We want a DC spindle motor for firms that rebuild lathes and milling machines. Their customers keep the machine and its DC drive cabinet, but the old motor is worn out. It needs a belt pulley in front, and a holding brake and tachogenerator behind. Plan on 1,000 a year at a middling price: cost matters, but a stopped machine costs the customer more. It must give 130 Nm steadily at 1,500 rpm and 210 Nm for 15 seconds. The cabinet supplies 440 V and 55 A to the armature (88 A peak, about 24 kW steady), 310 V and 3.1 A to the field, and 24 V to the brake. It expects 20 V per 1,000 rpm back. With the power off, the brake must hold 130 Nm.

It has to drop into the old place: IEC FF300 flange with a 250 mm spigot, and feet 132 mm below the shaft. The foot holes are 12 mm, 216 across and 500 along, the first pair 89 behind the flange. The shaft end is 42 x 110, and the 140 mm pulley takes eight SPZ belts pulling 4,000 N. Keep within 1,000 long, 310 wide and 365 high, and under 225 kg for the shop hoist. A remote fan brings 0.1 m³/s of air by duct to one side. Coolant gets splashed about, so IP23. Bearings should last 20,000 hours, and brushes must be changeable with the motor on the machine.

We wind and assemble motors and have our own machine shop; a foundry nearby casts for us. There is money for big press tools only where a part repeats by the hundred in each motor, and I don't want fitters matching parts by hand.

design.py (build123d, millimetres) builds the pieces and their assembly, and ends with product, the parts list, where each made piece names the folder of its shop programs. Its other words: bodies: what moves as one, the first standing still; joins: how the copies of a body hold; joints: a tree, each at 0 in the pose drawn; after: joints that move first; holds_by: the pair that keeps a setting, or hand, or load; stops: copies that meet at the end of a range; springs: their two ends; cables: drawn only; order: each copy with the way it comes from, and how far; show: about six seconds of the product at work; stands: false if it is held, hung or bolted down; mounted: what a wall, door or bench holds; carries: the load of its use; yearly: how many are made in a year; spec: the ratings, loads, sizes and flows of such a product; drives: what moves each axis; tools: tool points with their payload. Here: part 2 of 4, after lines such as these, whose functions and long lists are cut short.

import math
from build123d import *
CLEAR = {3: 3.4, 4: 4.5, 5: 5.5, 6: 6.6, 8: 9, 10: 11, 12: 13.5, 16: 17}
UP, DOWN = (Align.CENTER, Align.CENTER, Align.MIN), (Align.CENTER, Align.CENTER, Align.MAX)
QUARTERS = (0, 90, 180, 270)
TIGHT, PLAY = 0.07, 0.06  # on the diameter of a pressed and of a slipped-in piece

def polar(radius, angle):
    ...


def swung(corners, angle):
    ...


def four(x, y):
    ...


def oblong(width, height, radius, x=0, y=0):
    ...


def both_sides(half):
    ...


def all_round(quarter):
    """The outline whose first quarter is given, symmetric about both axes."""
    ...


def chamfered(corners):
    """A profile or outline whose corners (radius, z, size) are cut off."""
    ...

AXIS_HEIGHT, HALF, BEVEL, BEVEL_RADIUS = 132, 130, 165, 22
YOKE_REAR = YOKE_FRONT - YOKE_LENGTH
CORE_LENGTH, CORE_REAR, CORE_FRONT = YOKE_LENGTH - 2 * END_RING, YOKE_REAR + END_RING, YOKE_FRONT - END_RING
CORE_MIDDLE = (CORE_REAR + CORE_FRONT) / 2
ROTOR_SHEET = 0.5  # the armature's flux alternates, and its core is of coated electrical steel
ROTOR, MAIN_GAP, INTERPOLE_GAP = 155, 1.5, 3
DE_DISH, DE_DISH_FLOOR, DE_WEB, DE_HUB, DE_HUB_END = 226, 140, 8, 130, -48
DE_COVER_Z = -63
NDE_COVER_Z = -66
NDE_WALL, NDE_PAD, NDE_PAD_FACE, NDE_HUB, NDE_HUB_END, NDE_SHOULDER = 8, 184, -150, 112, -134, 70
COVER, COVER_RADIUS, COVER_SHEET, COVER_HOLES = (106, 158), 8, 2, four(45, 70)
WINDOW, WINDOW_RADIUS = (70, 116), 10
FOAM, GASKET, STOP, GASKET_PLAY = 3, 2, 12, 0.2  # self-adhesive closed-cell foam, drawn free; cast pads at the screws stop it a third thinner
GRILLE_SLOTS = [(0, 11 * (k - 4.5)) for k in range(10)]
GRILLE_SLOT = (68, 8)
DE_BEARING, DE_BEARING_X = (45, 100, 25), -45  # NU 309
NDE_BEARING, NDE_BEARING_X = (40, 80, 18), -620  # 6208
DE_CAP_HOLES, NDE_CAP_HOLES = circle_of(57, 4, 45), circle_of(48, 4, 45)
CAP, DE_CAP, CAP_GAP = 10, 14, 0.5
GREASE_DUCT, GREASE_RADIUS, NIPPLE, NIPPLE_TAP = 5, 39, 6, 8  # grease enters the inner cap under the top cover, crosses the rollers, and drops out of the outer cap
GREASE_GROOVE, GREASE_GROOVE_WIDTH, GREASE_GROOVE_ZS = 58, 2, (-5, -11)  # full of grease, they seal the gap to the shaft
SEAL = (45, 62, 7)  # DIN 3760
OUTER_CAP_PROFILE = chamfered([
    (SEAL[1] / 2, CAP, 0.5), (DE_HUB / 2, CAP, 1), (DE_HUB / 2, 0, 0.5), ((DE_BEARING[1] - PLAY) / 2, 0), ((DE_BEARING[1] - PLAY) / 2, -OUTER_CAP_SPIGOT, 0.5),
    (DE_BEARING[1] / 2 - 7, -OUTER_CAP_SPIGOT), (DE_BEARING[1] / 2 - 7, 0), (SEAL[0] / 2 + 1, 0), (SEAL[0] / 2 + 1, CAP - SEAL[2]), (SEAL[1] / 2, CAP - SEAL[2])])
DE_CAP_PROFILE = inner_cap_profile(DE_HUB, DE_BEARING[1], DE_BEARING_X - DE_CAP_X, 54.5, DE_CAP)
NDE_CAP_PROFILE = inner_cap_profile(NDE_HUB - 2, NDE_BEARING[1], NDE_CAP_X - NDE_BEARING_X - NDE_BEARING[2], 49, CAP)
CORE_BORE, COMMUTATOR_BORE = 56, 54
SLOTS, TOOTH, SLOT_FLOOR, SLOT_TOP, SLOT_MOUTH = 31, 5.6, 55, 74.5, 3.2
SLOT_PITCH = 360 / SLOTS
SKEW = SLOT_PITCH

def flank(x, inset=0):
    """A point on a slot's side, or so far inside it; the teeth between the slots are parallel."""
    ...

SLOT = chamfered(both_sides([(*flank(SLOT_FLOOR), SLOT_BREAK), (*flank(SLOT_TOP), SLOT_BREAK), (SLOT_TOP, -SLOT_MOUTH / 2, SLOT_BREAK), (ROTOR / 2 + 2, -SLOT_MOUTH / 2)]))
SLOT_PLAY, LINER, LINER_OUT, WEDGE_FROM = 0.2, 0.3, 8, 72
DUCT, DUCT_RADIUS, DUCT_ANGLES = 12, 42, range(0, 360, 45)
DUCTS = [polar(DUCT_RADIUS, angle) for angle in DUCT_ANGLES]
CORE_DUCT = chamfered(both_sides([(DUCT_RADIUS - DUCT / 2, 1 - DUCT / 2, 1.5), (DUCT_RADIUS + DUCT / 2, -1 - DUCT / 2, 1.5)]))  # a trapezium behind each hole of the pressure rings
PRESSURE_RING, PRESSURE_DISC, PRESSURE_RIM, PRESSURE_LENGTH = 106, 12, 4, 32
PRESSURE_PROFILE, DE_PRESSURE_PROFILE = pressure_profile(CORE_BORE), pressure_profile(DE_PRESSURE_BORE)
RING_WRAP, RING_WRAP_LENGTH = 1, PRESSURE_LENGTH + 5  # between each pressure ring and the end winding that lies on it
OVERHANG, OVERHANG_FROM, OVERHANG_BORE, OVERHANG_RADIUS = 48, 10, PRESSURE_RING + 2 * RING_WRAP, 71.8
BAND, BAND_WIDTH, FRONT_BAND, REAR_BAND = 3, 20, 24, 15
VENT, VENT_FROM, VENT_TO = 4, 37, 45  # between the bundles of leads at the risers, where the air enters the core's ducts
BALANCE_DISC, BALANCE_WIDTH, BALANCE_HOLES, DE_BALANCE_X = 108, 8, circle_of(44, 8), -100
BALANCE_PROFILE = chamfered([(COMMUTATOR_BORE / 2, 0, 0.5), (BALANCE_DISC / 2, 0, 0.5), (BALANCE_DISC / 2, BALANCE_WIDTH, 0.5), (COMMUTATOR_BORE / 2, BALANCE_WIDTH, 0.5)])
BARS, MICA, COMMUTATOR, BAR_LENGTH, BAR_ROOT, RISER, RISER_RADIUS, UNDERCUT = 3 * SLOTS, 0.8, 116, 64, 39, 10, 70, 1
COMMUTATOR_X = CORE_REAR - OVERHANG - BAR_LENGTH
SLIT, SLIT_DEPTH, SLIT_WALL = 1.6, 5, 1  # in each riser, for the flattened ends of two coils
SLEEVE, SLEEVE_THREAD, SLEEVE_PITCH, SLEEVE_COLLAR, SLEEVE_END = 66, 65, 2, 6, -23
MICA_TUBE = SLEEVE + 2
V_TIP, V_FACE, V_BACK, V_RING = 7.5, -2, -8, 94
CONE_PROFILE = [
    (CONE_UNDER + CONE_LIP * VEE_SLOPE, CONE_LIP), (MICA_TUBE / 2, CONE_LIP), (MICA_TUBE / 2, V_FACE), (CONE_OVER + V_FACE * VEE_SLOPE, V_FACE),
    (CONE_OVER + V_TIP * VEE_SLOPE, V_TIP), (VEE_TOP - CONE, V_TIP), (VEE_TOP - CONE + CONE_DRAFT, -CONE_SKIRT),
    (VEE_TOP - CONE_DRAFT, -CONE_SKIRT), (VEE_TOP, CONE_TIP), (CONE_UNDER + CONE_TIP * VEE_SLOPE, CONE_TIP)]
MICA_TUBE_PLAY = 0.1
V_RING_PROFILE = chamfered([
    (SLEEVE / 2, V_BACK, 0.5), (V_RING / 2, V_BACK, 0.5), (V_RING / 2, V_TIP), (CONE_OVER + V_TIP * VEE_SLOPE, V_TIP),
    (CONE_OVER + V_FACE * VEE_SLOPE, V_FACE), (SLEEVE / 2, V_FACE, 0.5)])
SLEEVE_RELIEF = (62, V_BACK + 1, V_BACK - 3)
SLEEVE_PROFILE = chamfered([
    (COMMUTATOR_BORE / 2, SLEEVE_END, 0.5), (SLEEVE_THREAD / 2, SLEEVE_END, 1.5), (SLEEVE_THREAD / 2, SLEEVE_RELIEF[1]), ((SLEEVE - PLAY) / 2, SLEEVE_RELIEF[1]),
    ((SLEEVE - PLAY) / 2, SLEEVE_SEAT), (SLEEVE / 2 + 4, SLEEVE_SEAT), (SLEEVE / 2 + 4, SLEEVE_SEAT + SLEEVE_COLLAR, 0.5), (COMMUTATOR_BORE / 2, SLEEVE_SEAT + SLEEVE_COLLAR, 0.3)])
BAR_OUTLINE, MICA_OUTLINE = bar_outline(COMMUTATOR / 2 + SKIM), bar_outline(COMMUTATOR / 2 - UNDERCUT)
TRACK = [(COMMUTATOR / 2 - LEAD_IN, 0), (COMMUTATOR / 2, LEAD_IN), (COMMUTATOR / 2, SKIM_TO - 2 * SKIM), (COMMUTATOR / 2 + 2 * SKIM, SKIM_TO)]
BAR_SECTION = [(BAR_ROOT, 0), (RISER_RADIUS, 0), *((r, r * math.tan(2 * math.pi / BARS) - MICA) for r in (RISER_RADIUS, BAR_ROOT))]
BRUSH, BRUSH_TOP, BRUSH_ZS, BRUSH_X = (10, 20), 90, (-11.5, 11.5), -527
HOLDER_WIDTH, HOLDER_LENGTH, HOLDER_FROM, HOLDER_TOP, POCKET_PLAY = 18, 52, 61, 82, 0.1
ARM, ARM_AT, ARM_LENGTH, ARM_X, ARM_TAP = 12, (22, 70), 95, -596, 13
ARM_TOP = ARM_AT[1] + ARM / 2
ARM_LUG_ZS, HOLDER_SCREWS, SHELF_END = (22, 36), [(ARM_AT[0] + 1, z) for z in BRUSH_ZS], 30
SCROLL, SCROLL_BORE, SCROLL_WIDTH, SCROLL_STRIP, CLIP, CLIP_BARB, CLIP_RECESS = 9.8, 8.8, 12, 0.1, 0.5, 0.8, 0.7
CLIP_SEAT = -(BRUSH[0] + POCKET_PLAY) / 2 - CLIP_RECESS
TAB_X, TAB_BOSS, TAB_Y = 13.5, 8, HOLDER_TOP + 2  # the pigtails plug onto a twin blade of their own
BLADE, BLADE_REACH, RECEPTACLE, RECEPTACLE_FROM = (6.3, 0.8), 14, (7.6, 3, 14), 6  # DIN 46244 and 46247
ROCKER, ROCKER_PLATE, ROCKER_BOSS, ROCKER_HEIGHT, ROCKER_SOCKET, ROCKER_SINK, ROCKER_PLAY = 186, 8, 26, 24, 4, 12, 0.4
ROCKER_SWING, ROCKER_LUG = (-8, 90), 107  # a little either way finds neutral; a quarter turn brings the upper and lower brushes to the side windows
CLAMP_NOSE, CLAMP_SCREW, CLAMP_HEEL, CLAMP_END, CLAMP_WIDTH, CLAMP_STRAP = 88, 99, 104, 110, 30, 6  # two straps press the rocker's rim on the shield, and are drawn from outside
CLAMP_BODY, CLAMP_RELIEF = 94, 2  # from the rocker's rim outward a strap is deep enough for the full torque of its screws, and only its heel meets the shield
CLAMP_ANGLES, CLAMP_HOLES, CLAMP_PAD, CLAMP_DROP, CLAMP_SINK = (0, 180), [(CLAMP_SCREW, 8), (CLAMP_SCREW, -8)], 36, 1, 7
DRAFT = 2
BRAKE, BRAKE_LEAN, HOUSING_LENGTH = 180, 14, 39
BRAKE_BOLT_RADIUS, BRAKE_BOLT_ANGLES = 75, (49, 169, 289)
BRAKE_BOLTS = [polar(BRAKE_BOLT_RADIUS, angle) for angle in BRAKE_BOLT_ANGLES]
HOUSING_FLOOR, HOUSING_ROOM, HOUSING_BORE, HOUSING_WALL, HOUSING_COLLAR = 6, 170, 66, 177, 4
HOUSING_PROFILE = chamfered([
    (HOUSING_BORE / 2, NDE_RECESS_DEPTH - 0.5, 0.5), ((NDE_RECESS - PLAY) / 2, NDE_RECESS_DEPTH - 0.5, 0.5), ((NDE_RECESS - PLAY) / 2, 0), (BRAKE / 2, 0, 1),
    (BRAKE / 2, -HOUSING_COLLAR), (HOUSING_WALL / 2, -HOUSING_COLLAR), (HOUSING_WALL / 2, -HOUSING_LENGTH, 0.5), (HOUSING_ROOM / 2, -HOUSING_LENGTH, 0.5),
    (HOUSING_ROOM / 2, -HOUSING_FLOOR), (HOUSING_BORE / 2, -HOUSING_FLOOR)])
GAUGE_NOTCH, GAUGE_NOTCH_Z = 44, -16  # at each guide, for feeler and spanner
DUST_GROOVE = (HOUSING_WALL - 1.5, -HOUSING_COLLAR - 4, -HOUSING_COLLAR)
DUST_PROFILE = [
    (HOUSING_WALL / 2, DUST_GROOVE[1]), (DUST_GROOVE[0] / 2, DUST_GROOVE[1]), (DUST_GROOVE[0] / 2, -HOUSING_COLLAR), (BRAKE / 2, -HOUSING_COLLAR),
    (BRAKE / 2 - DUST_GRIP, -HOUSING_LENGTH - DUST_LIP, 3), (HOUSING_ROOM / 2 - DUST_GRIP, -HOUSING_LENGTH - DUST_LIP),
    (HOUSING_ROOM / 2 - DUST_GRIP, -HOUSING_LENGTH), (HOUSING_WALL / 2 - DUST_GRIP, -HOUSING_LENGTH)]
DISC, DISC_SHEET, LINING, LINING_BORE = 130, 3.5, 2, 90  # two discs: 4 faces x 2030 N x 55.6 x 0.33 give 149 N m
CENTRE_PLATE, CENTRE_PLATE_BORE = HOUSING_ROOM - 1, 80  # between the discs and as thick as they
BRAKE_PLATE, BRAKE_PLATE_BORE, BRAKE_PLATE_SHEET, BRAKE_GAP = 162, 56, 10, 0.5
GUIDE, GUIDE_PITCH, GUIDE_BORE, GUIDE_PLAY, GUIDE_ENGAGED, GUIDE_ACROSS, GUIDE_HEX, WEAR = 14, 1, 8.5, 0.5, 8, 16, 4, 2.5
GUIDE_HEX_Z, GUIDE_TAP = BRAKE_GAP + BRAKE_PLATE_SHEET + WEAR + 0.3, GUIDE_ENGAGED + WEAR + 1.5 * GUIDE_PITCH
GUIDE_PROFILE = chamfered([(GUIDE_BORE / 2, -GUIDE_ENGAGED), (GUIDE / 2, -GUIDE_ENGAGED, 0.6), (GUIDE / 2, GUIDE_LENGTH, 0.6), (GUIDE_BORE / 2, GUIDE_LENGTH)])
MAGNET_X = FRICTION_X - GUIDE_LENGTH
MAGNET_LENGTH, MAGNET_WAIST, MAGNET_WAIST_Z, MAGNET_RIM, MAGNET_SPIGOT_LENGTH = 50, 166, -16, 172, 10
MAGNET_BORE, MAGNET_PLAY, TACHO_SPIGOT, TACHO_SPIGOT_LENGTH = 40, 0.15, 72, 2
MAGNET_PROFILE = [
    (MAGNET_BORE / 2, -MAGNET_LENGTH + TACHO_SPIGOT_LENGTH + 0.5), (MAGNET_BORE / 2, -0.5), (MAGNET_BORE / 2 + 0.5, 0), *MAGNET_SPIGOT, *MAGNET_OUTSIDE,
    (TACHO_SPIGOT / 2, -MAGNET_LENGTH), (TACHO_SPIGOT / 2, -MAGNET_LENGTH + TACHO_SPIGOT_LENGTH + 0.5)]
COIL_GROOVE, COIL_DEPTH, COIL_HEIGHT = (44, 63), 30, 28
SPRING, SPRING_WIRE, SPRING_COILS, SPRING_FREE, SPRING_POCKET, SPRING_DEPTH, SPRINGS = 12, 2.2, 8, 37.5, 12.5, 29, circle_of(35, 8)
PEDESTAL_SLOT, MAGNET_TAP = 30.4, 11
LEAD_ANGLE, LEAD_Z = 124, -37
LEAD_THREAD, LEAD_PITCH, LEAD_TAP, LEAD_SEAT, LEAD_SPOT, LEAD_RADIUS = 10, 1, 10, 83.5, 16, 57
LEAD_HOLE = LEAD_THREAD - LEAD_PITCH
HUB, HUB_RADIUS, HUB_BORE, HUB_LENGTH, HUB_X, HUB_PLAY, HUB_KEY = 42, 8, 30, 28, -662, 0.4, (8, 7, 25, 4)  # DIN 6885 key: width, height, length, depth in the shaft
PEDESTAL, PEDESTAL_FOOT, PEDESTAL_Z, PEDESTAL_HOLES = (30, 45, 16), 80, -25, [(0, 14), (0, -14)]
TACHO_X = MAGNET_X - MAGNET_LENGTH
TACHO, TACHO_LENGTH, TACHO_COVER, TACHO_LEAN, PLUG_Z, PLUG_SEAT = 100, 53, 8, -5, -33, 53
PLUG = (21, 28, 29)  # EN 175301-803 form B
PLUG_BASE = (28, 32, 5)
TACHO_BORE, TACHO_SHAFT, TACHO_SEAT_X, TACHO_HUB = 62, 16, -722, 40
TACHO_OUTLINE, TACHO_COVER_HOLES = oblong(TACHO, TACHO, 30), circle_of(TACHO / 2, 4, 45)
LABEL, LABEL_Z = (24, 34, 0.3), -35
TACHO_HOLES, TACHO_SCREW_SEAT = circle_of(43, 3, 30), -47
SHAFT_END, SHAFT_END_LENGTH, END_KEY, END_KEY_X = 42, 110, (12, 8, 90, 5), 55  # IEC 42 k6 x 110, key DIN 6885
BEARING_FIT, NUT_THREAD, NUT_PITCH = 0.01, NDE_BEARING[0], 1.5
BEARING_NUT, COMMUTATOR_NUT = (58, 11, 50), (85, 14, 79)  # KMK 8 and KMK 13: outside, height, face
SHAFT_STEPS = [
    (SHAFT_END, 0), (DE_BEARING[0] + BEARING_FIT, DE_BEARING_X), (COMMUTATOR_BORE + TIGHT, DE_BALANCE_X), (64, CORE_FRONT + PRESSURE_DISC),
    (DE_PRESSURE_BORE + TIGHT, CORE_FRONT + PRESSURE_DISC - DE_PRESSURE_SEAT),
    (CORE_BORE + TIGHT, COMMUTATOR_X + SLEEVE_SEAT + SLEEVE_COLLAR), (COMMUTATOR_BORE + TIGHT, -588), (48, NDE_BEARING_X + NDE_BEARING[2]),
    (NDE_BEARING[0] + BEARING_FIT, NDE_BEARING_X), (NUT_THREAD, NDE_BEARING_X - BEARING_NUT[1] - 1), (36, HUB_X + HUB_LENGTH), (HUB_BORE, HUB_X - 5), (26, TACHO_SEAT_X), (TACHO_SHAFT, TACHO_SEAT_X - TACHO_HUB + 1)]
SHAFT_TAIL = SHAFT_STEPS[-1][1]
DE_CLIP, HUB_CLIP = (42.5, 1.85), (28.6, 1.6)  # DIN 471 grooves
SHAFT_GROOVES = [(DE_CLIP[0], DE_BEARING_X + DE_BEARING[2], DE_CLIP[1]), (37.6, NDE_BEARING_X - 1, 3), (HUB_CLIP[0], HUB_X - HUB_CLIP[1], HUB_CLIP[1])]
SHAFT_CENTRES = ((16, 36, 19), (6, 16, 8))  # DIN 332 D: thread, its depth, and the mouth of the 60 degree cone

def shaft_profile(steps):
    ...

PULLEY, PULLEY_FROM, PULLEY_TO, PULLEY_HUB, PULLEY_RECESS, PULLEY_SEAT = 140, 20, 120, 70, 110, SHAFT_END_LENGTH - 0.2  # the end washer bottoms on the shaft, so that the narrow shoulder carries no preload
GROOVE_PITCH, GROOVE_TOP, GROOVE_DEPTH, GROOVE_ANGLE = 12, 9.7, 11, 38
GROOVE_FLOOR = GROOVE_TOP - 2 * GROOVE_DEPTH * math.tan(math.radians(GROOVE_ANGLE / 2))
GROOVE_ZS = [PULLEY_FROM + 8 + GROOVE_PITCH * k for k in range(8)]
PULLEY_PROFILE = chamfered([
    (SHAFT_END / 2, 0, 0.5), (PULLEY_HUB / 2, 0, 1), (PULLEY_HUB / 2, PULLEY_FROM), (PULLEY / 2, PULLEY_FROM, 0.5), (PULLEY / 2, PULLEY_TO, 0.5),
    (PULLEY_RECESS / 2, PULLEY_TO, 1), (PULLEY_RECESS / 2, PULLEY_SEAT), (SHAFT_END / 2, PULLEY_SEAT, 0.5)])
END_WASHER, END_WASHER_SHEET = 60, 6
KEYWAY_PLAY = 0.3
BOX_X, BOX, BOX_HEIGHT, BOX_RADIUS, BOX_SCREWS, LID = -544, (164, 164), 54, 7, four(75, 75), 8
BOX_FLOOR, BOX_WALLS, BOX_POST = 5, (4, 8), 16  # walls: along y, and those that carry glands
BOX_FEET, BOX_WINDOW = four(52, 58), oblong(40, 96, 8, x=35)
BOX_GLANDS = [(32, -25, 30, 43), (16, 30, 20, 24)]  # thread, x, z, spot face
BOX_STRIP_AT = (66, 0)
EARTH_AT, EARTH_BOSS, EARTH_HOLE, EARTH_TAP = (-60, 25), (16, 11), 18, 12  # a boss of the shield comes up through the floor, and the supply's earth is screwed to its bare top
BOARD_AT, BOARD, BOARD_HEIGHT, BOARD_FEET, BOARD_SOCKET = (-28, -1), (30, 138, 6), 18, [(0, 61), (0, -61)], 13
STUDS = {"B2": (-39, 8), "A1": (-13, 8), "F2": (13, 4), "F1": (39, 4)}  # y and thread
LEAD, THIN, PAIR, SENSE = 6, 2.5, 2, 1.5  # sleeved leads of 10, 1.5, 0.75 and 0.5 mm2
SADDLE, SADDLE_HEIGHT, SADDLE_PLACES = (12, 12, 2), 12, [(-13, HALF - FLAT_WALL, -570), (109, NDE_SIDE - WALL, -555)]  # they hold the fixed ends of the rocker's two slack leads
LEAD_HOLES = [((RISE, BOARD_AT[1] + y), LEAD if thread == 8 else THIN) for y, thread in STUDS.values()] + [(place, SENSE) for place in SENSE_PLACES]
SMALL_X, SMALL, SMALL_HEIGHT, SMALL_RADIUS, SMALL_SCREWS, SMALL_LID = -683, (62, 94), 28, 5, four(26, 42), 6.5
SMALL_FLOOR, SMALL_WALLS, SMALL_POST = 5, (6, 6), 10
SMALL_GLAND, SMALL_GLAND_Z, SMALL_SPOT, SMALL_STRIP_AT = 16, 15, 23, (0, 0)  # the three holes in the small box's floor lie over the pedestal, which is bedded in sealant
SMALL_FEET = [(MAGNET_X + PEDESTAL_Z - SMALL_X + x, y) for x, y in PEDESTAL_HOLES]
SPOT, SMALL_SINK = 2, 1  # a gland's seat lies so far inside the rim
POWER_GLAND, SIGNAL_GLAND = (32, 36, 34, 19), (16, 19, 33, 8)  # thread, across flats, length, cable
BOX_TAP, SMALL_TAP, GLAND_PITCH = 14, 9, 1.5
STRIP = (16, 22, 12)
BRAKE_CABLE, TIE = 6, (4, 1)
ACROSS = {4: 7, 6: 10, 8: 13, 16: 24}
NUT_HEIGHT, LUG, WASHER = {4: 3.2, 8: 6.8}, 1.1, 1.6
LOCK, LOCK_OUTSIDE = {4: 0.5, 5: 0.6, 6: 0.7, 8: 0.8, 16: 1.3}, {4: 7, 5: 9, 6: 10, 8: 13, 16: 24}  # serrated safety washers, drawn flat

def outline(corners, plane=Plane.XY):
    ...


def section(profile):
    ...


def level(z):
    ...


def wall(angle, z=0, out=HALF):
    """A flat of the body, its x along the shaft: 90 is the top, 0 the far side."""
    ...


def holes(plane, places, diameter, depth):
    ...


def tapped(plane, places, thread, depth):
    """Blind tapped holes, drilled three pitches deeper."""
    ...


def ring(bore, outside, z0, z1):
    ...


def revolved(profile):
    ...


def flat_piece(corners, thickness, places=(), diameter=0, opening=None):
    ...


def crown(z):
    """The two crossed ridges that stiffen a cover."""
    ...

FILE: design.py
def make_cover():
    with BuildPart() as cover:
        extrude(outline(oblong(*COVER, COVER_RADIUS)), COVER_SHEET)
        add(crown(COVER_SHEET))
        add(crown(0), mode=Mode.SUBTRACT)
        holes(level(COVER_SHEET), COVER_HOLES, CLEAR[6], COVER_SHEET)
    return cover.part


def make_inlet_grille():
    with BuildPart() as grille:
        add(flat_piece(oblong(*COVER, COVER_RADIUS), COVER_SHEET, COVER_HOLES, CLEAR[6]))
        with BuildSketch():
            with Locations(*GRILLE_SLOTS):
                SlotOverall(*GRILLE_SLOT)
        extrude(amount=COVER_SHEET, mode=Mode.SUBTRACT)
    return grille.part


def notched(size, screws, stop):
    """A gasket's edge, which passes inside the stops at the four screws."""
    (x, y), reach = screws[0], stop / 2 + GASKET_PLAY
    return all_round([(size[0] / 2, y - reach, 1), (x - reach, y - reach, reach), (x - reach, size[1] / 2, 1)])


COVER_GASKET = notched((COVER[0] - 2, COVER[1] - 2), COVER_HOLES, STOP)


def make_cover_gasket():
    return flat_piece(COVER_GASKET, FOAM, opening=oblong(*WINDOW, WINDOW_RADIUS))


def drilled_disc(profile, places, diameter, top, depth):
    with BuildPart() as disc:
        revolve(section(profile))
        holes(level(top), places, diameter, depth)
    return disc.part


GREASE_INLET, GREASE_OUTLET = wall(90, -DE_CAP / 2, DE_HUB / 2), wall(270, CAP / 2, DE_HUB / 2)
GREASE_DEPTH = DE_HUB / 2 - GREASE_RADIUS + GREASE_DUCT / 2


def make_outer_cap():
    with BuildPart() as cap:
        add(drilled_disc(OUTER_CAP_PROFILE, DE_CAP_HOLES, CLEAR[6], CAP, CAP))
        holes(GREASE_OUTLET, [(0, 0)], GREASE_DUCT, GREASE_DEPTH)
        holes(level(CAP / 2), [(0, -GREASE_RADIUS)], GREASE_DUCT - 1, CAP / 2)
    return cap.part


def make_de_inner_cap():
    with BuildPart() as cap:
        add(drilled_disc(DE_CAP_PROFILE, DE_CAP_HOLES, 6, 0, DE_CAP))
        for z in GREASE_GROOVE_ZS:
            revolve(section(ring(DE_BEARING[0], GREASE_GROOVE, z, z + GREASE_GROOVE_WIDTH)), mode=Mode.SUBTRACT)
        holes(GREASE_INLET, [(0, 0)], NIPPLE, NIPPLE_TAP)
        holes(GREASE_INLET, [(0, 0)], GREASE_DUCT, GREASE_DEPTH)
        holes(Plane.XY, [(0, GREASE_RADIUS)], GREASE_DUCT - 1, DE_CAP / 2)
    return cap.part


def make_grease_nipple():
    with BuildPart() as nipple:
        revolve(section([(1, -5.5), (NIPPLE / 2, -5.5), (NIPPLE / 2, 0), (2.4, 3), (2.4, 5.5), (3.25, 7), (2.2, 9.5), (1, 9.5)]))
        with BuildSketch():
            RegularPolygon(3.5, 6, major_radius=False)
            Circle(1, mode=Mode.SUBTRACT)
        extrude(amount=3)
    return nipple.part


def make_nde_inner_cap():
    return drilled_disc(NDE_CAP_PROFILE, NDE_CAP_HOLES, 6, 0, CAP)


def bearing_inner(bore, outside, width):
    return revolved(chamfered([(bore / 2, 0, 1), (bore / 2 + (outside - bore) / 8, 0), (bore / 2 + (outside - bore) / 8, width), (bore / 2, width, 1)]))


def bearing_outer(bore, outside, width):
    """The outer ring with its rolling elements and cage as one solid."""
    race, inner = outside / 2 - (outside - bore) / 7, bore / 2 + (outside - bore) / 8 + 0.03
    return revolved(chamfered([(race, 0), (outside / 2, 0, 1), (outside / 2, width, 1), (race, width), (race, width - 2), (inner, width - 2), (inner, 2), (race, 2)]))


def make_roller_bearing_inner():
    return bearing_inner(*DE_BEARING)


def make_roller_bearing_outer():
    return bearing_outer(*DE_BEARING)


def make_ball_bearing_inner():
    return bearing_inner(*NDE_BEARING)


def make_ball_bearing_outer():
    return bearing_outer(*NDE_BEARING)


def make_shaft_seal():
    lip, outside, width = SEAL[0] / 2, SEAL[1] / 2, SEAL[2]
    return revolved([(outside - 2, 0), (outside, 0), (outside, width), (lip + 1, width), (lip + 1, 3), (lip, 2), (lip, 1.5), (lip + 2.5, 1), (lip + 2.5, width - 2), (outside - 2, width - 2)])


# Armature

def keyseat(key, x, diameter):
    width, _, length, depth = key
    with BuildPart() as seat:
        with BuildSketch(wall(90, x, diameter / 2 - depth)):
            SlotOverall(length, width)
        extrude(amount=key[1])
    return seat.part


def make_shaft():
    with BuildPart() as shaft:
        revolve(section(shaft_profile(SHAFT_STEPS)))
        for diameter, z, width in SHAFT_GROOVES:
            revolve(section(ring(diameter, ROTOR, z, z + width)), mode=Mode.SUBTRACT)
        add(keyseat(END_KEY, END_KEY_X, SHAFT_END), mode=Mode.SUBTRACT)
        add(keyseat(HUB_KEY, HUB_X + HUB_LENGTH / 2, HUB_BORE), mode=Mode.SUBTRACT)
        for end, (thread, depth, mouth) in zip((level(SHAFT_END_LENGTH), Plane((0, 0, SHAFT_TAIL), z_dir=(0, 0, -1))), SHAFT_CENTRES):
            tapped(end, [(0, 0)], thread, depth)
            with Locations(end):
                Cone(0, mouth / 2, mouth / 2 * math.sqrt(3), align=DOWN, mode=Mode.SUBTRACT)
    return shaft.part


def make_rotor_lamination():
    with BuildPart() as sheet:
        with BuildSketch():
            Circle(ROTOR / 2)
            Circle(CORE_BORE / 2, mode=Mode.SUBTRACT)
            duct, slot = outline(CORE_DUCT), outline(SLOT)
            with PolarLocations(0, len(DUCTS)):
                add(duct, mode=Mode.SUBTRACT)
            with PolarLocations(0, SLOTS):
                add(slot, mode=Mode.SUBTRACT)
        extrude(amount=ROTOR_SHEET)
    return sheet.part


def make_pressure_ring():
    return drilled_disc(PRESSURE_PROFILE, DUCTS, DUCT, PRESSURE_DISC, PRESSURE_DISC)


def make_de_pressure_ring():
    return drilled_disc(DE_PRESSURE_PROFILE, DUCTS, DUCT, PRESSURE_DISC, PRESSURE_DISC)


def make_ring_wrap():
    return revolved(ring(PRESSURE_RING, OVERHANG_BORE, 0, RING_WRAP_LENGTH))


def make_balancing_disc():
    return drilled_disc(BALANCE_PROFILE, BALANCE_HOLES, 6, BALANCE_WIDTH, BALANCE_WIDTH)


def along_slot(corners, beyond):
    """A section carried along the skewed slot, and so far out of each end."""
    reach = CORE_LENGTH / 2 + beyond
    with BuildPart() as strip:
        loft([outline(swung(corners, SKEW * z / CORE_LENGTH), level(z)) for z in (-reach, 0, reach)])
    return strip.part


def slot_fill(inner, outer, inset):
    return both_sides([flank(inner, inset), flank(outer, inset)])


def make_slot_liner():
    outside, inside = (slot_fill(SLOT_FLOOR + inset, WEDGE_FROM, inset) for inset in (SLOT_PLAY, SLOT_PLAY + LINER))
    return along_slot([outside[0], outside[1], inside[1], inside[0], inside[3], inside[2], outside[2], outside[3]], LINER_OUT)


def make_slot_wedge():
    return along_slot(slot_fill(WEDGE_FROM, SLOT_TOP - SLOT_PLAY, SLOT_PLAY), LINER_OUT)


def make_armature_winding():
    """The conductors of each slot, of each end and in each riser are drawn as one solid."""
    side = along_slot(slot_fill(SLOT_FLOOR + SLOT_PLAY + LINER, WEDGE_FROM, SLOT_PLAY + LINER), OVERHANG_FROM + 2)
    near, far = CORE_LENGTH / 2 + OVERHANG_FROM, CORE_LENGTH / 2 + OVERHANG
    with BuildPart() as winding:
        revolve(section([(OVERHANG_BORE / 2, near), (OVERHANG_RADIUS, near), (OVERHANG_RADIUS, far, 3), (OVERHANG_BORE / 2, far, 3)]))
        revolve(section(ring(OVERHANG_BORE, 2 * OVERHANG_RADIUS, -far, -near)))
        with Locations(level(-CORE_LENGTH / 2 - VENT_FROM)), PolarLocations((OVERHANG_BORE / 2 + OVERHANG_RADIUS) / 2, SLOTS):
            Box(OVERHANG_RADIUS - OVERHANG_BORE / 2 + 2, VENT, VENT_TO - VENT_FROM, align=DOWN, mode=Mode.SUBTRACT)
        with Locations(level(-far)), PolarLocations(0, BARS), Locations((-MICA / 2 - SLIT_WALL - SLIT / 2, RISER_RADIUS - SLIT_DEPTH / 2)):
            Box(SLIT, SLIT_DEPTH, RISER, align=DOWN)
        with PolarLocations(0, SLOTS):
            add(side)
    return winding.part


def make_winding_band():
    return revolved(ring(2 * OVERHANG_RADIUS, 2 * (OVERHANG_RADIUS + BAND), 0, BAND_WIDTH))


BAR_AXIS = Plane((0, 0, -MICA / 2), x_dir=(0, 1, 0), z_dir=(1, 0, 0))  # the commutator's axis, seen from a bar


def make_commutator_bar():
    with BuildPart() as bar:
        extrude(outline(BAR_SECTION, Plane.YZ), BAR_LENGTH)
        extrude(outline(BAR_OUTLINE), RISER, mode=Mode.INTERSECT)
        revolve(BAR_AXIS * section([*TRACK, (TRACK[-1][0], 0)]), Axis(BAR_AXIS.origin, BAR_AXIS.z_dir), mode=Mode.SUBTRACT)
        with Locations((BAR_LENGTH - RISER / 2, RISER_RADIUS, SLIT_WALL)):
            Box(RISER, 2 * SLIT_DEPTH, SLIT, align=UP, mode=Mode.SUBTRACT)
    return bar.part


def make_mica_separator():
    return flat_piece(MICA_OUTLINE, MICA)


def make_insulating_cone():
    return revolved(CONE_PROFILE)


def make_mica_tube():
    return revolved(ring(SLEEVE, MICA_TUBE, V_FACE + MICA_TUBE_PLAY, BAR_LENGTH - V_FACE))


def make_v_ring():
    return revolved(V_RING_PROFILE)


def make_commutator_sleeve():
    with BuildPart() as sleeve:
        revolve(section(SLEEVE_PROFILE))
        revolve(section(ring(SLEEVE_RELIEF[0], ROTOR, *SLEEVE_RELIEF[1:])), mode=Mode.SUBTRACT)
    return sleeve.part


def lock_nut(thread, outside, height, face):
    """A slotted shaft nut with a locking insert, bearing on z = 0."""
    with BuildPart() as nut:
        revolve(section([(thread / 2, 0), (face / 2, 0), (outside / 2, 2.5), (outside / 2, height), (thread / 2, height)]))
        with PolarLocations(outside / 2, 4):
            Box(5, 7, height, align=UP, mode=Mode.SUBTRACT)
    return nut.part


def make_commutator_nut():
    return lock_nut(SLEEVE_THREAD, *COMMUTATOR_NUT)


def make_bearing_nut():
    return lock_nut(NUT_THREAD, *BEARING_NUT)


def circlip(groove, width, height):
    """DIN 471, seated in its groove."""
    with BuildPart() as clip:
        with BuildSketch():
            Circle(groove / 2 + height)
            Circle(groove / 2, mode=Mode.SUBTRACT)
            with Locations((0, groove / 2)):
                Rectangle(3, groove / 2, mode=Mode.SUBTRACT)
        extrude(amount=width - 0.1)
    return clip.part


def make_bearing_circlip():
    return circlip(*DE_CLIP, 4.7)


def make_hub_circlip():
    return circlip(*HUB_CLIP, 3.5)


def parallel_key(width, height, length, _):
    with BuildPart() as key:
        with BuildSketch():
            SlotOverall(length, width)
        extrude(amount=height)
    return key.part


def make_pulley_key():
    return parallel_key(*END_KEY)


def make_hub_key():
    return parallel_key(*HUB_KEY)


def keyway(key, bore):
    """The outline of a hub's keyway, toward +x."""
    return [(0, -key[0] / 2), (bore / 2 + key[1] - key[3] + KEYWAY_PLAY, -key[0] / 2), (bore / 2 + key[1] - key[3] + KEYWAY_PLAY, key[0] / 2), (0, key[0] / 2)]


def make_pulley():
    root = PULLEY / 2 - GROOVE_DEPTH
    with BuildPart() as pulley:
        revolve(section(PULLEY_PROFILE))
        for z in GROOVE_ZS:
            revolve(section([(root, z - GROOVE_FLOOR / 2), (PULLEY / 2, z - GROOVE_TOP / 2), (PULLEY / 2, z + GROOVE_TOP / 2), (root, z + GROOVE_FLOOR / 2)]), mode=Mode.SUBTRACT)
        extrude(outline(keyway(END_KEY, SHAFT_END)), PULLEY_SEAT, mode=Mode.SUBTRACT)
    return pulley.part


def make_end_washer():
    return revolved(ring(CLEAR[16], END_WASHER, 0, END_WASHER_SHEET))


# Brushgear

ARM_PLACES = [swung([ARM_AT], angle)[0] for angle in QUARTERS]


def make_brush_rocker():
    """The lug on its rim meets one clamp at each end of its swing."""
    flank = [(NDE_HUB / 2, CLAMP_WIDTH / 2), (2 * ROCKER_LUG, CLAMP_WIDTH / 2)]
    with BuildPart() as rocker:
        with BuildSketch():
            add(outline(swung(flank, -ROCKER_SWING[0]) + swung([(-x, y) for x, y in reversed(flank)], -ROCKER_SWING[1])))
            Circle(ROCKER_LUG, mode=Mode.INTERSECT)
            Circle(ROCKER / 2)
        extrude(amount=ROCKER_PLATE, taper=DRAFT)
        with BuildSketch(level(ROCKER_PLATE)):
            with Locations(*ARM_PLACES):
                Circle(ROCKER_BOSS / 2)
        extrude(amount=ROCKER_HEIGHT - ROCKER_PLATE, taper=DRAFT)
        with BuildSketch():
            Circle((NDE_HUB + ROCKER_PLAY) / 2)
        extrude(amount=ROCKER_PLATE, taper=-DRAFT / 2, mode=Mode.SUBTRACT)
        with BuildSketch(level(ROCKER_HEIGHT - ROCKER_SOCKET)):
            with Locations(*ARM_PLACES):
                Rectangle(ARM + 0.2, ARM + 0.2)
        extrude(amount=ROCKER_SOCKET, taper=-DRAFT / 2, mode=Mode.SUBTRACT)
        with Locations(*ARM_PLACES):
            Cone(6, 5.7, ROCKER_SINK, align=UP, mode=Mode.SUBTRACT)
            Cone(CLEAR[6] / 2 + 0.3, CLEAR[6] / 2, ROCKER_HEIGHT - ROCKER_SOCKET, align=UP, mode=Mode.SUBTRACT)
    return rocker.part


def make_rocker_clamp():
    top = ROCKER_PLATE + CLAMP_STRAP
    with BuildPart() as clamp:
        side = [(CLAMP_NOSE, ROCKER_PLATE), (CLAMP_BODY, ROCKER_PLATE), (CLAMP_BODY, CLAMP_RELIEF), (CLAMP_HEEL, CLAMP_RELIEF), (CLAMP_HEEL, -CLAMP_DROP),
                (CLAMP_END, -CLAMP_DROP), (CLAMP_END, top), (CLAMP_NOSE, top)]
        extrude(section(side), CLAMP_WIDTH / 2, both=True)
        holes(level(top), CLAMP_HOLES, 6, top - CLAMP_RELIEF)
    return clamp.part


ARM_HOLDER_HOLES = [(BRUSH_X - ARM_X + z, x - ARM_AT[0]) for x, z in HOLDER_SCREWS]


def make_brush_arm():
    with BuildPart() as arm:
        Box(ARM, ARM, ARM_LENGTH, align=UP)
        top = wall(90, out=ARM / 2)
        holes(top, ARM_HOLDER_HOLES, 5, ARM)
        holes(top, [(z, 0) for z in ARM_LUG_ZS], 6, ARM)
        tapped(Plane(z_dir=(0, 0, -1), origin=(0, 0, 0)), [(0, 0)], 6, ARM_TAP)
    return arm.part


def holder_body(stock=0):
    """A twin holder as cast; its pockets carry this much stock for the broach."""
    with BuildPart() as holder:
        side = [(-HOLDER_WIDTH / 2, HOLDER_FROM), (HOLDER_WIDTH / 2, HOLDER_FROM), (HOLDER_WIDTH / 2, ARM_TOP, 1.5), (SHELF_END, ARM_TOP), (SHELF_END, HOLDER_TOP), (-HOLDER_WIDTH / 2, HOLDER_TOP)]
        extrude(outline(side), HOLDER_LENGTH / 2, both=True)
        with Locations(wall(90, out=HOLDER_TOP) * Pos(0, TAB_X)):
            Cylinder(TAB_BOSS / 2, TAB_Y - HOLDER_TOP, align=UP)
        with BuildSketch(wall(90, out=HOLDER_TOP)):
            with Locations(*((z, 0) for z in BRUSH_ZS)):
                Rectangle(BRUSH[1] + POCKET_PLAY - 2 * stock, BRUSH[0] + POCKET_PLAY - 2 * stock)
                Rectangle(SCROLL_WIDTH + 0.5, -CLIP_SEAT, align=(Align.CENTER, Align.MAX))
        extrude(amount=HOLDER_FROM - HOLDER_TOP, mode=Mode.SUBTRACT)
    return holder.part


def make_brush_holder():
    with BuildPart() as holder:
        add(holder_body())
        holes(wall(90, out=HOLDER_TOP), [(z, x) for x, z in HOLDER_SCREWS], CLEAR[5], HOLDER_TOP - ARM_TOP)
        holes(wall(90, out=TAB_Y), [(0, TAB_X)], 4, TAB_Y - ARM_TOP)
    return holder.part


def make_brush():
    with BuildPart() as brush:
        with Locations((0, BRUSH_TOP, 0)):
            Box(BRUSH[0], BRUSH_TOP / 2, BRUSH[1], align=(Align.CENTER, Align.MAX, Align.CENTER))
        Cylinder(COMMUTATOR / 2, BRUSH[1], mode=Mode.SUBTRACT)
    return brush.part

def make_finger_spring():
    """The clip, the strip that is riveted to its foot, and the strip's coil as a ring."""
    back, face, foot, top = -HOLDER_WIDTH / 2, CLIP_SEAT + CLIP, HOLDER_FROM + 1, HOLDER_TOP + CLIP
    clip = [(CLIP_SEAT, foot), (face, foot), (face, top), (back - CLIP, top), (back - CLIP, HOLDER_FROM - CLIP), (back, HOLDER_FROM - CLIP),
            (back + CLIP_BARB, HOLDER_FROM), (back, HOLDER_FROM), (back, HOLDER_TOP), (CLIP_SEAT, HOLDER_TOP)]
    with BuildPart() as spring:
        with BuildSketch():
            add(outline(clip))
            with Locations((face, foot)):
                Rectangle(SCROLL_STRIP, BRUSH_TOP + SCROLL / 2 - foot, align=(Align.MIN, Align.MIN))
            with Locations((face + SCROLL / 2, BRUSH_TOP + SCROLL / 2)):
                Circle(SCROLL / 2)
                Circle(SCROLL_BORE / 2, mode=Mode.SUBTRACT)
        extrude(amount=SCROLL_WIDTH / 2, both=True)
    return spring.part


def make_blade_tab():
    with BuildPart() as tab:
        with BuildSketch():
            Circle(TAB_BOSS / 2)
            Rectangle(2 * BLADE_REACH, BLADE[0])
            Circle(4.3 / 2, mode=Mode.SUBTRACT)
        extrude(amount=BLADE[1])
    return tab.part


def make_pigtail_plug():
    width, height, length = RECEPTACLE
    with BuildPart() as plug:
        with Locations((RECEPTACLE_FROM, 0, BLADE[1] / 2)):
            Box(length, width, height, align=(Align.MIN, Align.CENTER, Align.CENTER))
        Box(2 * BLADE_REACH, *BLADE, align=UP, mode=Mode.SUBTRACT)
    return plug.part


def cable_lug(thread, barrel):
    """DIN 46234: the eye lies on z = 0, the barrel points along +x."""
    with BuildPart() as lug:
        with BuildSketch():
            Circle(LUG_EYE[thread] / 2)
            Rectangle(thread + 6, barrel - 2, align=(Align.MIN, Align.CENTER))
            Circle(thread / 2 + 0.2, mode=Mode.SUBTRACT)
        extrude(amount=LUG)
        with BuildSketch(Plane.YZ.offset(thread + 4)):
            with Locations((0, barrel / 2 + 0.1)):
                Circle(barrel / 2)
        extrude(amount=10)
    return lug.part


BARREL, LUG_EYE = {4: 4, 6: 7, 8: 7}, {4: 8, 6: 11, 8: 14}


def make_arm_lug():
    return cable_lug(6, BARREL[6])


def make_earth_lug():
    return cable_lug(6, BARREL[6])


def make_armature_lug():
    return cable_lug(8, BARREL[8])


def make_field_lug():
    return cable_lug(4, BARREL[4])


# Brake and tachogenerator

def make_brake_housing():
    with BuildPart() as housing:
        add(drilled_disc(HOUSING_PROFILE, BRAKE_BOLTS, CLEAR[8], 0, HOUSING_FLOOR))
        revolve(section(ring(DUST_GROOVE[0], BRAKE, *DUST_GROOVE[1:])), mode=Mode.SUBTRACT)
        with Locations(level(GAUGE_NOTCH_Z)), PolarLocations(HOUSING_ROOM / 2, len(BRAKE_BOLTS), BRAKE_BOLT_ANGLES[0]):
            Box(BRAKE - HOUSING_ROOM, GAUGE_NOTCH, HOUSING_LENGTH, align=DOWN, mode=Mode.SUBTRACT)
    return housing.part


def make_dust_ring():
    return revolved(DUST_PROFILE)


MAGNET_REAR = Plane((0, 0, -MAGNET_LENGTH), x_dir=(-1, 0, 0), z_dir=(0, 0, -1))
LEAD_MOUTH = wall(LEAD_ANGLE, LEAD_Z, LEAD_SEAT)
MAGNET_TAPS = [(-x, y) for x, y in swung(TACHO_HOLES, BRAKE_LEAN - TACHO_LEAN)]


def make_brake_magnet():
    seat = wall(90, PEDESTAL_Z, PEDESTAL_FOOT)
    with BuildPart() as magnet:
        revolve(section(MAGNET_PROFILE))
        revolve(section(ring(2 * COIL_GROOVE[0], 2 * COIL_GROOVE[1], -COIL_DEPTH, 0)), mode=Mode.SUBTRACT)
        holes(Plane.XY, SPRINGS, SPRING_POCKET, SPRING_DEPTH)
        holes(Plane.XY, BRAKE_BOLTS, CLEAR[8], MAGNET_LENGTH)
        holes(Plane.XY, BRAKE_BOLTS, GUIDE, GUIDE_TAP)
        holes(Plane.XY, BRAKE_BOLTS, GUIDE - GUIDE_PITCH, GUIDE_TAP + 2 * GUIDE_PITCH)
        holes(Plane.XY, [polar(LEAD_RADIUS, LEAD_ANGLE)], LEAD_HOLE, LEAD_HOLE / 2 - LEAD_Z)
        holes(LEAD_MOUTH.offset(3), [(0, 0)], LEAD_SPOT, 3)
        holes(LEAD_MOUTH, [(0, 0)], LEAD_THREAD, LEAD_TAP)
        holes(LEAD_MOUTH, [(0, 0)], LEAD_HOLE, LEAD_SEAT - LEAD_RADIUS)
        tapped(MAGNET_REAR, MAGNET_TAPS, 4, MAGNET_TAP)
        with BuildSketch(seat):
            Rectangle(PEDESTAL_SLOT, BRAKE)
        extrude(amount=PEDESTAL[2], mode=Mode.SUBTRACT)
        tapped(seat, PEDESTAL_HOLES, 5, MAGNET_TAP)
    return magnet.part


def make_brake_coil():
    return revolved(ring(2 * COIL_GROOVE[0] + 0.1, 2 * COIL_GROOVE[1] - 0.1, 0, COIL_HEIGHT))


def make_brake_spring():
    return revolved(ring(SPRING - 2 * SPRING_WIRE, SPRING, 0, SPRING_DEPTH + BRAKE_GAP))


def guided_plate(outside, bore, thickness):
    """A ring whose three slots take its torque to the guides."""
    with BuildPart() as plate:
        with BuildSketch():
            Circle(outside / 2)
            Circle(bore / 2, mode=Mode.SUBTRACT)
            for x, y in BRAKE_BOLTS:
                SlotCenterPoint((x * 1.1, y * 1.1), (x, y), GUIDE + GUIDE_PLAY, mode=Mode.SUBTRACT)
        extrude(amount=thickness)
    return plate.part


def make_brake_plate():
    return guided_plate(BRAKE_PLATE, BRAKE_PLATE_BORE, BRAKE_PLATE_SHEET)


def make_centre_plate():
    return guided_plate(CENTRE_PLATE, CENTRE_PLATE_BORE, DISC_SHEET)


def make_brake_guide():
    with BuildPart() as guide:
        revolve(section(GUIDE_PROFILE))
        with BuildSketch(level(GUIDE_HEX_Z)):
            RegularPolygon(GUIDE_ACROSS / 2, 6, major_radius=False)
            Circle(GUIDE_BORE / 2, mode=Mode.SUBTRACT)
        extrude(amount=GUIDE_HEX)
    return guide.part


DISC_HOLE = swung(oblong(HUB + HUB_PLAY, HUB + HUB_PLAY, HUB_RADIUS), 45)
HUB_OUTLINE = swung(oblong(HUB, HUB, HUB_RADIUS), 45)


def make_brake_disc():
    with BuildPart() as disc:
        Cylinder(DISC / 2, DISC_SHEET, align=UP)
        extrude(outline(DISC_HOLE), DISC_SHEET, mode=Mode.SUBTRACT)
    return disc.part


def make_brake_lining():
    return revolved(ring(LINING_BORE, DISC, 0, LINING))


HUB_BLANK = chamfered([(HUB_BORE / 2, 0, 0.5), (27, 0), (27, HUB_LENGTH), (HUB_BORE / 2, HUB_LENGTH, 0.5)])


def make_brake_hub():
    with BuildPart() as hub:
        revolve(section(HUB_BLANK))
        extrude(outline(HUB_OUTLINE), HUB_LENGTH, mode=Mode.INTERSECT)
        extrude(outline(keyway(HUB_KEY, HUB_BORE)), HUB_LENGTH, mode=Mode.SUBTRACT)
    return hub.part


def make_box_pedestal():
    return flat_piece(four(PEDESTAL[0] / 2, PEDESTAL[1] / 2), PEDESTAL[2], PEDESTAL_HOLES, CLEAR[5])


def make_coil_gland():
    return revolved([(3, -7), (LEAD_THREAD / 2, -7), (LEAD_THREAD / 2, 0), (7, 0), (7, 4, 1.5), (3, 4)])


def make_tacho_stator():
    spigot = (TACHO_SPIGOT - PLAY) / 2
    with BuildPart() as stator:
        extrude(outline(TACHO_OUTLINE), -TACHO_LENGTH)
        revolve(section(chamfered([(0, TACHO_SPIGOT_LENGTH), (spigot, TACHO_SPIGOT_LENGTH, 0.5), (spigot, 0), (0, 0)])))
        holes(level(TACHO_SPIGOT_LENGTH), [(0, 0)], TACHO_BORE, TACHO_SPIGOT_LENGTH + TACHO_LENGTH)
        extrude(outline(oblong(PLUG_BASE[0] + 3, PLUG_BASE[1] + 3, 2), wall(90, PLUG_Z, PLUG_SEAT)), -12)
        extrude(outline(oblong(PLUG[0] + 1, PLUG[1] + 1, 2), wall(90, PLUG_Z, PLUG_SEAT)), PLUG_BASE[2])
        holes(wall(90, PLUG_Z, PLUG_SEAT + PLUG_BASE[2]), [(0, 0)], 3, 10)
        holes(Plane.XY, TACHO_HOLES, CLEAR[4], TACHO_LENGTH)
        holes(level(TACHO_SCREW_SEAT), TACHO_HOLES, 8, TACHO_LENGTH)
        holes(level(10 - TACHO_LENGTH), TACHO_COVER_HOLES, 3, 10)
    return stator.part


def make_tacho_rotor():
    return revolved([(TACHO_SHAFT / 2, 0), (TACHO_BORE / 2 - 0.5, 0), (TACHO_BORE / 2 - 0.5, -26), (18, -26), (18, -TACHO_HUB - 3), (3.2, -TACHO_HUB - 3), (3.2, -TACHO_HUB), (TACHO_SHAFT / 2, -TACHO_HUB)])


def make_tacho_label():
    return flat_piece(oblong(*LABEL[:2], 1), LABEL[2])


def make_tacho_cover():
    with BuildPart() as cover:
        extrude(outline(TACHO_OUTLINE), -TACHO_COVER)
        fillet(cover.edges().group_by(Axis.Z)[0], 2)
        holes(Plane.XY, [(0, 0)], TACHO_BORE, TACHO_COVER - 2)
        holes(Plane.XY, TACHO_COVER_HOLES, CLEAR[3], TACHO_COVER)
    return cover.part


def make_tacho_plug():
    with BuildPart() as plug:
        extrude(outline(oblong(PLUG[0], PLUG[1], 2.5)), PLUG[2])
        fillet(plug.edges().group_by(Axis.Z)[-1], 1.5)
        side = Plane((0, PLUG[1] / 2, PLUG[2] - 12), x_dir=(1, 0, 0), z_dir=(0, 1, 0))
        revolve(side * section([(0, -2), (9.5, -2), (9.5, 14), (8, 14), (8, 19), (9.5, 19), (9.5, 35, 5), (3.5, 35), (3.5, 25), (0, 25)]), Axis(side.origin, side.z_dir))
        for start, length in ((14, 3.5), (19, 8)):
            with BuildSketch(side.offset(start)):
                RegularPolygon(9.7, 6, major_radius=False)
            extrude(amount=length)
        holes(side.offset(35), [(0, 0)], 7, 10)
        holes(level(PLUG[2]), [(0, 0)], CLEAR[3], PLUG[2])
        holes(level(PLUG[2]), [(0, 0)], 7, 2)
    return plug.part


# Boxes

def box_opening(size, walls, post):
    """The rim's inner edge, stepping round the four screw posts."""
    x, y = size[0] / 2, size[1] / 2
    return all_round([(x - walls[0], y - post, 1.5), (x - post, y - post, 4), (x - post, y - walls[1], 1.5)] if post - walls[1] > 5.5 else
                     [(x - walls[0], y - post - 3, 2), (x - post - 3, y - walls[1], 2)])


def tapered(corners, top, depth, angle=DRAFT):
    """A body that narrows downward from its outline at top."""
    with BuildPart() as body:
        extrude(outline(corners, level(top)), -depth, taper=angle)
    return body.part


def box_casting(size, height, radius, floor, walls, post):
    with BuildPart() as box:
        add(tapered(oblong(*size, radius), height, height))
        add(tapered(box_opening(size, walls, post), height, height - floor), mode=Mode.SUBTRACT)
    return box.part


def gland_seat(size, angle, along, z, sink):
    """The spot face for a gland in the wall that looks toward this angle."""
    out = size[angle % 180 // 90] / 2 - sink
    return Plane((*swung([(out, along)], angle)[0], z), x_dir=(0, 0, 1), z_dir=(*polar(1, angle), 0))


BOX_SEATS = [(gland_seat(BOX, 90, -x, z, SPOT), thread, spot) for thread, x, z, spot in BOX_GLANDS]
SMALL_SEATS = [(gland_seat(SMALL, angle, 0, SMALL_GLAND_Z, SMALL_SINK), SMALL_GLAND, SMALL_SPOT) for angle in (90, 270, 0)]
BOARD_SCREWS = [(BOARD_AT[0] + x, BOARD_AT[1] + y) for x, y in BOARD_FEET]


def gland_holes(seats):
    for seat, thread, spot in seats:
        holes(seat.offset(SPOT + 1), [(0, 0)], spot, SPOT + 1)
        holes(seat, [(0, 0)], thread, 10)


def terminal_box_casting():
    with BuildPart() as box:
        add(box_casting(BOX, BOX_HEIGHT, BOX_RADIUS, BOX_FLOOR, BOX_WALLS, BOX_POST))
        with BuildSketch():
            with Locations(EARTH_AT):
                Circle(EARTH_HOLE / 2)
        extrude(amount=BOX_FLOOR, taper=-DRAFT, mode=Mode.SUBTRACT)
        extrude(outline(BOX_WINDOW), BOX_FLOOR, taper=-DRAFT, mode=Mode.SUBTRACT)
    return box.part


def make_terminal_box():
    with BuildPart() as box:
        add(terminal_box_casting())
        tapped(level(BOX_HEIGHT), BOX_SCREWS, 5, BOX_TAP)
        holes(level(BOX_FLOOR), BOX_FEET, CLEAR[6], BOX_FLOOR)
        holes(level(BOX_FLOOR), BOARD_SCREWS + [BOX_STRIP_AT], 3, BOX_FLOOR)
        gland_holes(BOX_SEATS)
    return box.part


def brake_box_casting():
    return box_casting(SMALL, SMALL_HEIGHT, SMALL_RADIUS, SMALL_FLOOR, SMALL_WALLS, SMALL_POST)


def make_brake_box():
    with BuildPart() as box:
        add(brake_box_casting())
        tapped(level(SMALL_HEIGHT), SMALL_SCREWS, 3, SMALL_TAP)
        holes(level(SMALL_FLOOR), SMALL_FEET, CLEAR[5], SMALL_FLOOR)
        holes(level(SMALL_FLOOR), [SMALL_STRIP_AT], 3, SMALL_FLOOR)
        gland_holes(SMALL_SEATS)
    return box.part


LID_SKIN, LID_SINKS, LID_PADS = 3.5, {5: (11, 4), 3: (6.5, 3)}, {5: 9, 3: 6}
LID_GASKET, BRAKE_GASKET = notched(BOX, BOX_SCREWS, LID_PADS[5]), notched(SMALL, SMALL_SCREWS, LID_PADS[3])


def lid_casting(size, height, radius, walls, post, screws, thread):
    with BuildPart() as lid:
        extrude(outline(oblong(size[0] + 2, size[1] + 2, radius + 1)), height, taper=DRAFT)
        fillet(lid.edges().group_by(Axis.Z)[-1], 1)
        extrude(outline(box_opening(size, walls, post)), height - LID_SKIN, taper=2 * DRAFT, mode=Mode.SUBTRACT)
        with BuildSketch():
            with Locations(*screws):
                Circle(LID_PADS[thread] / 2)
        extrude(amount=-GASKET, taper=DRAFT)
    return lid.part


def lid_holes(height, screws, thread):
    holes(level(height), screws, CLEAR[thread], height + GASKET)
    holes(level(height), screws, *LID_SINKS[thread])


def make_terminal_lid():
    with BuildPart() as lid:
        add(lid_casting(BOX, LID, BOX_RADIUS, BOX_WALLS, BOX_POST, BOX_SCREWS, 5))
        lid_holes(LID, BOX_SCREWS, 5)
    return lid.part


def make_brake_lid():
    with BuildPart() as lid:
        add(lid_casting(SMALL, SMALL_LID, SMALL_RADIUS, SMALL_WALLS, SMALL_POST, SMALL_SCREWS, 3))
        lid_holes(SMALL_LID, SMALL_SCREWS, 3)
    return lid.part


def make_lid_gasket():
    return flat_piece(LID_GASKET, FOAM, opening=box_opening(BOX, BOX_WALLS, BOX_POST))


def make_brake_gasket():
    return flat_piece(BRAKE_GASKET, FOAM, opening=box_opening(SMALL, SMALL_WALLS, SMALL_POST))


BOX_BASE = oblong(BOX[0] - 4, BOX[1] - 4, BOX_RADIUS - 2)


def make_box_gasket():
    """It also seals the box from the cooling air, and grips each lead."""
    with BuildPart() as gasket:
        add(flat_piece(BOX_BASE, FOAM, BOX_FEET, STOP + 2 * GASKET_PLAY))
        for place, diameter in [*LEAD_HOLES, (EARTH_AT, EARTH_BOSS[0])]:
            holes(level(FOAM), [place], diameter, FOAM)
    return gasket.part


def make_terminal_board():
    under = BOARD_HEIGHT - BOARD[2]
    with BuildPart() as board:
        add(tapered(oblong(BOARD[0], BOARD[1], 6), BOARD_HEIGHT, BOARD[2]))
        with BuildSketch(level(under)):
            for y, thread in STUDS.values():
                with Locations((0, y)):
                    Circle(ACROSS[thread] / 2 + 5)
            with Locations(*BOARD_FEET):
                Circle(6)
        extrude(amount=-under, taper=DRAFT)
        for y, thread in STUDS.values():
            with BuildSketch(level(BOARD_SOCKET)):
                with Locations((0, y)):
                    RegularPolygon(ACROSS[thread] / 2 + 0.1, 6, major_radius=False)
            extrude(amount=-BOARD_SOCKET, taper=-DRAFT / 2, mode=Mode.SUBTRACT)
            with Locations((0, y, BOARD_SOCKET)):
                Cone(thread / 2 + 0.3, thread / 2 + 0.2, BOARD_HEIGHT - BOARD_SOCKET, align=UP, mode=Mode.SUBTRACT)
        with Locations(*BOARD_FEET):
            Cone(CLEAR[3] / 2 + 0.3, CLEAR[3] / 2, BOARD_HEIGHT, align=UP, mode=Mode.SUBTRACT)
    return board.part


def make_terminal_strip():
    with BuildPart() as strip:
        Box(*STRIP, align=UP)
        holes(level(STRIP[2]), [(0, 0)], CLEAR[3], STRIP[2])
        holes(level(STRIP[2]), four(4.5, 7), 3.5, 2)
    return strip.part


def make_varistor():
    return revolved([(0, 0), (7, 0, 1.5), (7, 4, 1.5), (0, 4)])


def gland(thread, across, length, bore, dome=3.5):
    """Thread toward -z, hexagon, and domed cap nut."""
    with BuildPart() as body:
        revolve(section([(bore / 2, -8), (thread / 2, -8), (thread / 2, length / 3), (across / 2 - 0.1, length / 3), (across / 2 - 0.1, length, dome), (bore / 2, length)]))
        for start, height in ((0, length / 6), (length / 3, length / 3)):
            with BuildSketch(level(start)):
                RegularPolygon(across / 2, 6, major_radius=False)
                Circle(bore / 2, mode=Mode.SUBTRACT)
            extrude(amount=height)
    return body.part


def make_power_gland():
    _, across, length, _ = POWER_GLAND
    with BuildPart() as body:
        add(gland(*POWER_GLAND, 1))
        revolve(section(ring(across - 2.5, across, length - 5, length - 3)), mode=Mode.SUBTRACT)
    return body.part


def make_signal_gland():
    return gland(*SIGNAL_GLAND)


def make_lead_gland():
    return revolved([(3, -8), (SMALL_GLAND / 2, -8), (SMALL_GLAND / 2, 0), (11, 0), (11, 3.5), (8.5, 4.5), (6, 14), (3, 14)])


def make_blanking_plug():
    with BuildPart() as plug:
        revolve(section([(0, -7), (SMALL_GLAND / 2, -7), (SMALL_GLAND / 2, 0), (10, 0), (10, 3.5, 1), (0, 3.5)]))
        with Locations((0, 0, 3.5)):
            Box(2, 14, 1.5, align=DOWN, mode=Mode.SUBTRACT)
    return plug.part


def make_cable_tie():
    width, band = TIE
    with BuildPart() as tie:
        with BuildSketch():
            Circle(BRAKE_CABLE / 2 + band)
            with Locations((BRAKE_CABLE / 2, 0)):
                Rectangle(width, width, align=(Align.MIN, Align.CENTER))
            Circle(BRAKE_CABLE / 2, mode=Mode.SUBTRACT)
        extrude(amount=width / 2, both=True)
    return tie.part


def make_lead_saddle():
    """It hangs from its base, which is bonded to the wall at y = 0."""
    width, band = TIE
    with BuildPart() as saddle:
        with BuildSketch():
            Rectangle(width, SADDLE_HEIGHT, align=(Align.CENTER, Align.MAX))
            with Locations((0, -SADDLE_HEIGHT)):
                Circle(LEAD / 2 + band)
                Circle(LEAD / 2, mode=Mode.SUBTRACT)
        extrude(amount=width / 2, both=True)
        extrude(outline(oblong(*SADDLE[:2], 1), wall(90, out=0)), -SADDLE[2])
    return saddle.part


# Standard fasteners

def shank(thread, length):
    return chamfered([(0, -length), (thread / 2, -length, min(0.6, thread / 8)), (thread / 2, 0), (0, 0)])


def hexagon(thread, height):
    with BuildPart() as head:
        with BuildSketch():
            RegularPolygon(ACROSS[thread] / 2, 6, major_radius=False)
        extrude(amount=height)
        revolve(section(chamfered([(0, 0), (ACROSS[thread] * 0.6, 0, ACROSS[thread] * 0.1), (ACROSS[thread] * 0.6, height, ACROSS[thread] * 0.1), (0, height)])), mode=Mode.INTERSECT)
    return head.part


def hex_screw(thread, length):
    with BuildPart() as screw:
        add(hexagon(thread, {4: 2.8, 6: 4, 8: 5.3, 16: 10}[thread]))
        revolve(section(shank(thread, length)))
    return screw.part


def cap_screw(thread, length):
    head, key = {4: (7, 3), 5: (8.5, 4), 6: (10, 5), 10: (16, 8)}[thread]
    with BuildPart() as screw:
        revolve(section(chamfered([(0, 0), (head / 2, 0), (head / 2, thread, thread / 10), (0, thread)])))
        revolve(section(shank(thread, length)))
        with BuildSketch(level(thread)):
            RegularPolygon(key / 2, 6, major_radius=False)
        extrude(amount=-thread * 0.55, mode=Mode.SUBTRACT)
    return screw.part


def pan_screw(thread, length, slotted=False):
    head, height = {3: (5.6, 2.4), 4: (8, 3.1), 5: (9.5, 3.7)}[thread]
    with BuildPart() as screw:
        revolve(section([(0, 0), (head / 2, 0), (head / 2, height, height * 0.55), (0, height)]))
        revolve(section(shank(thread, length)))
        with BuildSketch(level(height)):
            if slotted:
                Rectangle(head, thread / 4)
            else:
                Rectangle(thread, thread / 5)
                Rectangle(thread / 5, thread)
        extrude(amount=-height * 0.55, mode=Mode.SUBTRACT)
    return screw.part


def hex_nut(thread):
    with BuildPart() as nut:
        add(hexagon(thread, NUT_HEIGHT[thread]))
        holes(level(NUT_HEIGHT[thread]), [(0, 0)], thread, NUT_HEIGHT[thread])
    return nut.part


def washer(thread, outside, sheet):
    return revolved(ring(thread + 0.4, outside, 0, sheet))


def lock_washer(thread):
    return revolved(ring(thread + 0.4, LOCK_OUTSIDE[thread], 0, LOCK[thread]))


# Places

def on_axis(x, turn=0, back=False):
    """On the shaft at x, turned about it; a piece's z points to the pulley, or back, its y up and its x to the far side."""
    return Pos(x, 0, AXIS_HEIGHT) * Plane.YZ.location * Rot(0, 0, turn) * Rot(0, 180 * back, 0)


def on_wall(x, angle, out=HALF):
    return on_axis(x) * wall(angle, out=out).location


FLIP = Rot(180, 0, 0)
COVER_SEATS = [on_wall(DE_COVER_Z, 90), on_wall(YOKE_REAR + NDE_COVER_Z, 180), on_wall(YOKE_REAR + NDE_COVER_Z, 0)]
IN_BOX = on_wall(BOX_X, 90, HALF + GASKET)
ON_BOARD = IN_BOX * Pos(*BOARD_AT, BOX_FLOOR)
IN_SMALL = on_wall(SMALL_X, 90 - BRAKE_LEAN, PEDESTAL_FOOT + PEDESTAL[2])
ON_MAGNET, ON_TACHO = on_axis(MAGNET_X, -BRAKE_LEAN), on_axis(TACHO_X, -TACHO_LEAN)
ON_PLUG = ON_TACHO * wall(90, PLUG_Z, PLUG_SEAT + PLUG_BASE[2]).location
HOLDERS = [on_axis(BRUSH_X, angle) for angle in QUARTERS]
COMMUTATOR_ENDS = [on_axis(COMMUTATOR_X + BAR_LENGTH, back=True), on_axis(COMMUTATOR_X)]
BAR_PLACES = [on_axis(COMMUTATOR_X, 360 * k / BARS) * Rot(0, -90, 0) for k in range(BARS)]
SLOT_PLACES = [on_axis(CORE_MIDDLE, SLOT_PITCH * k) for k in range(SLOTS)]
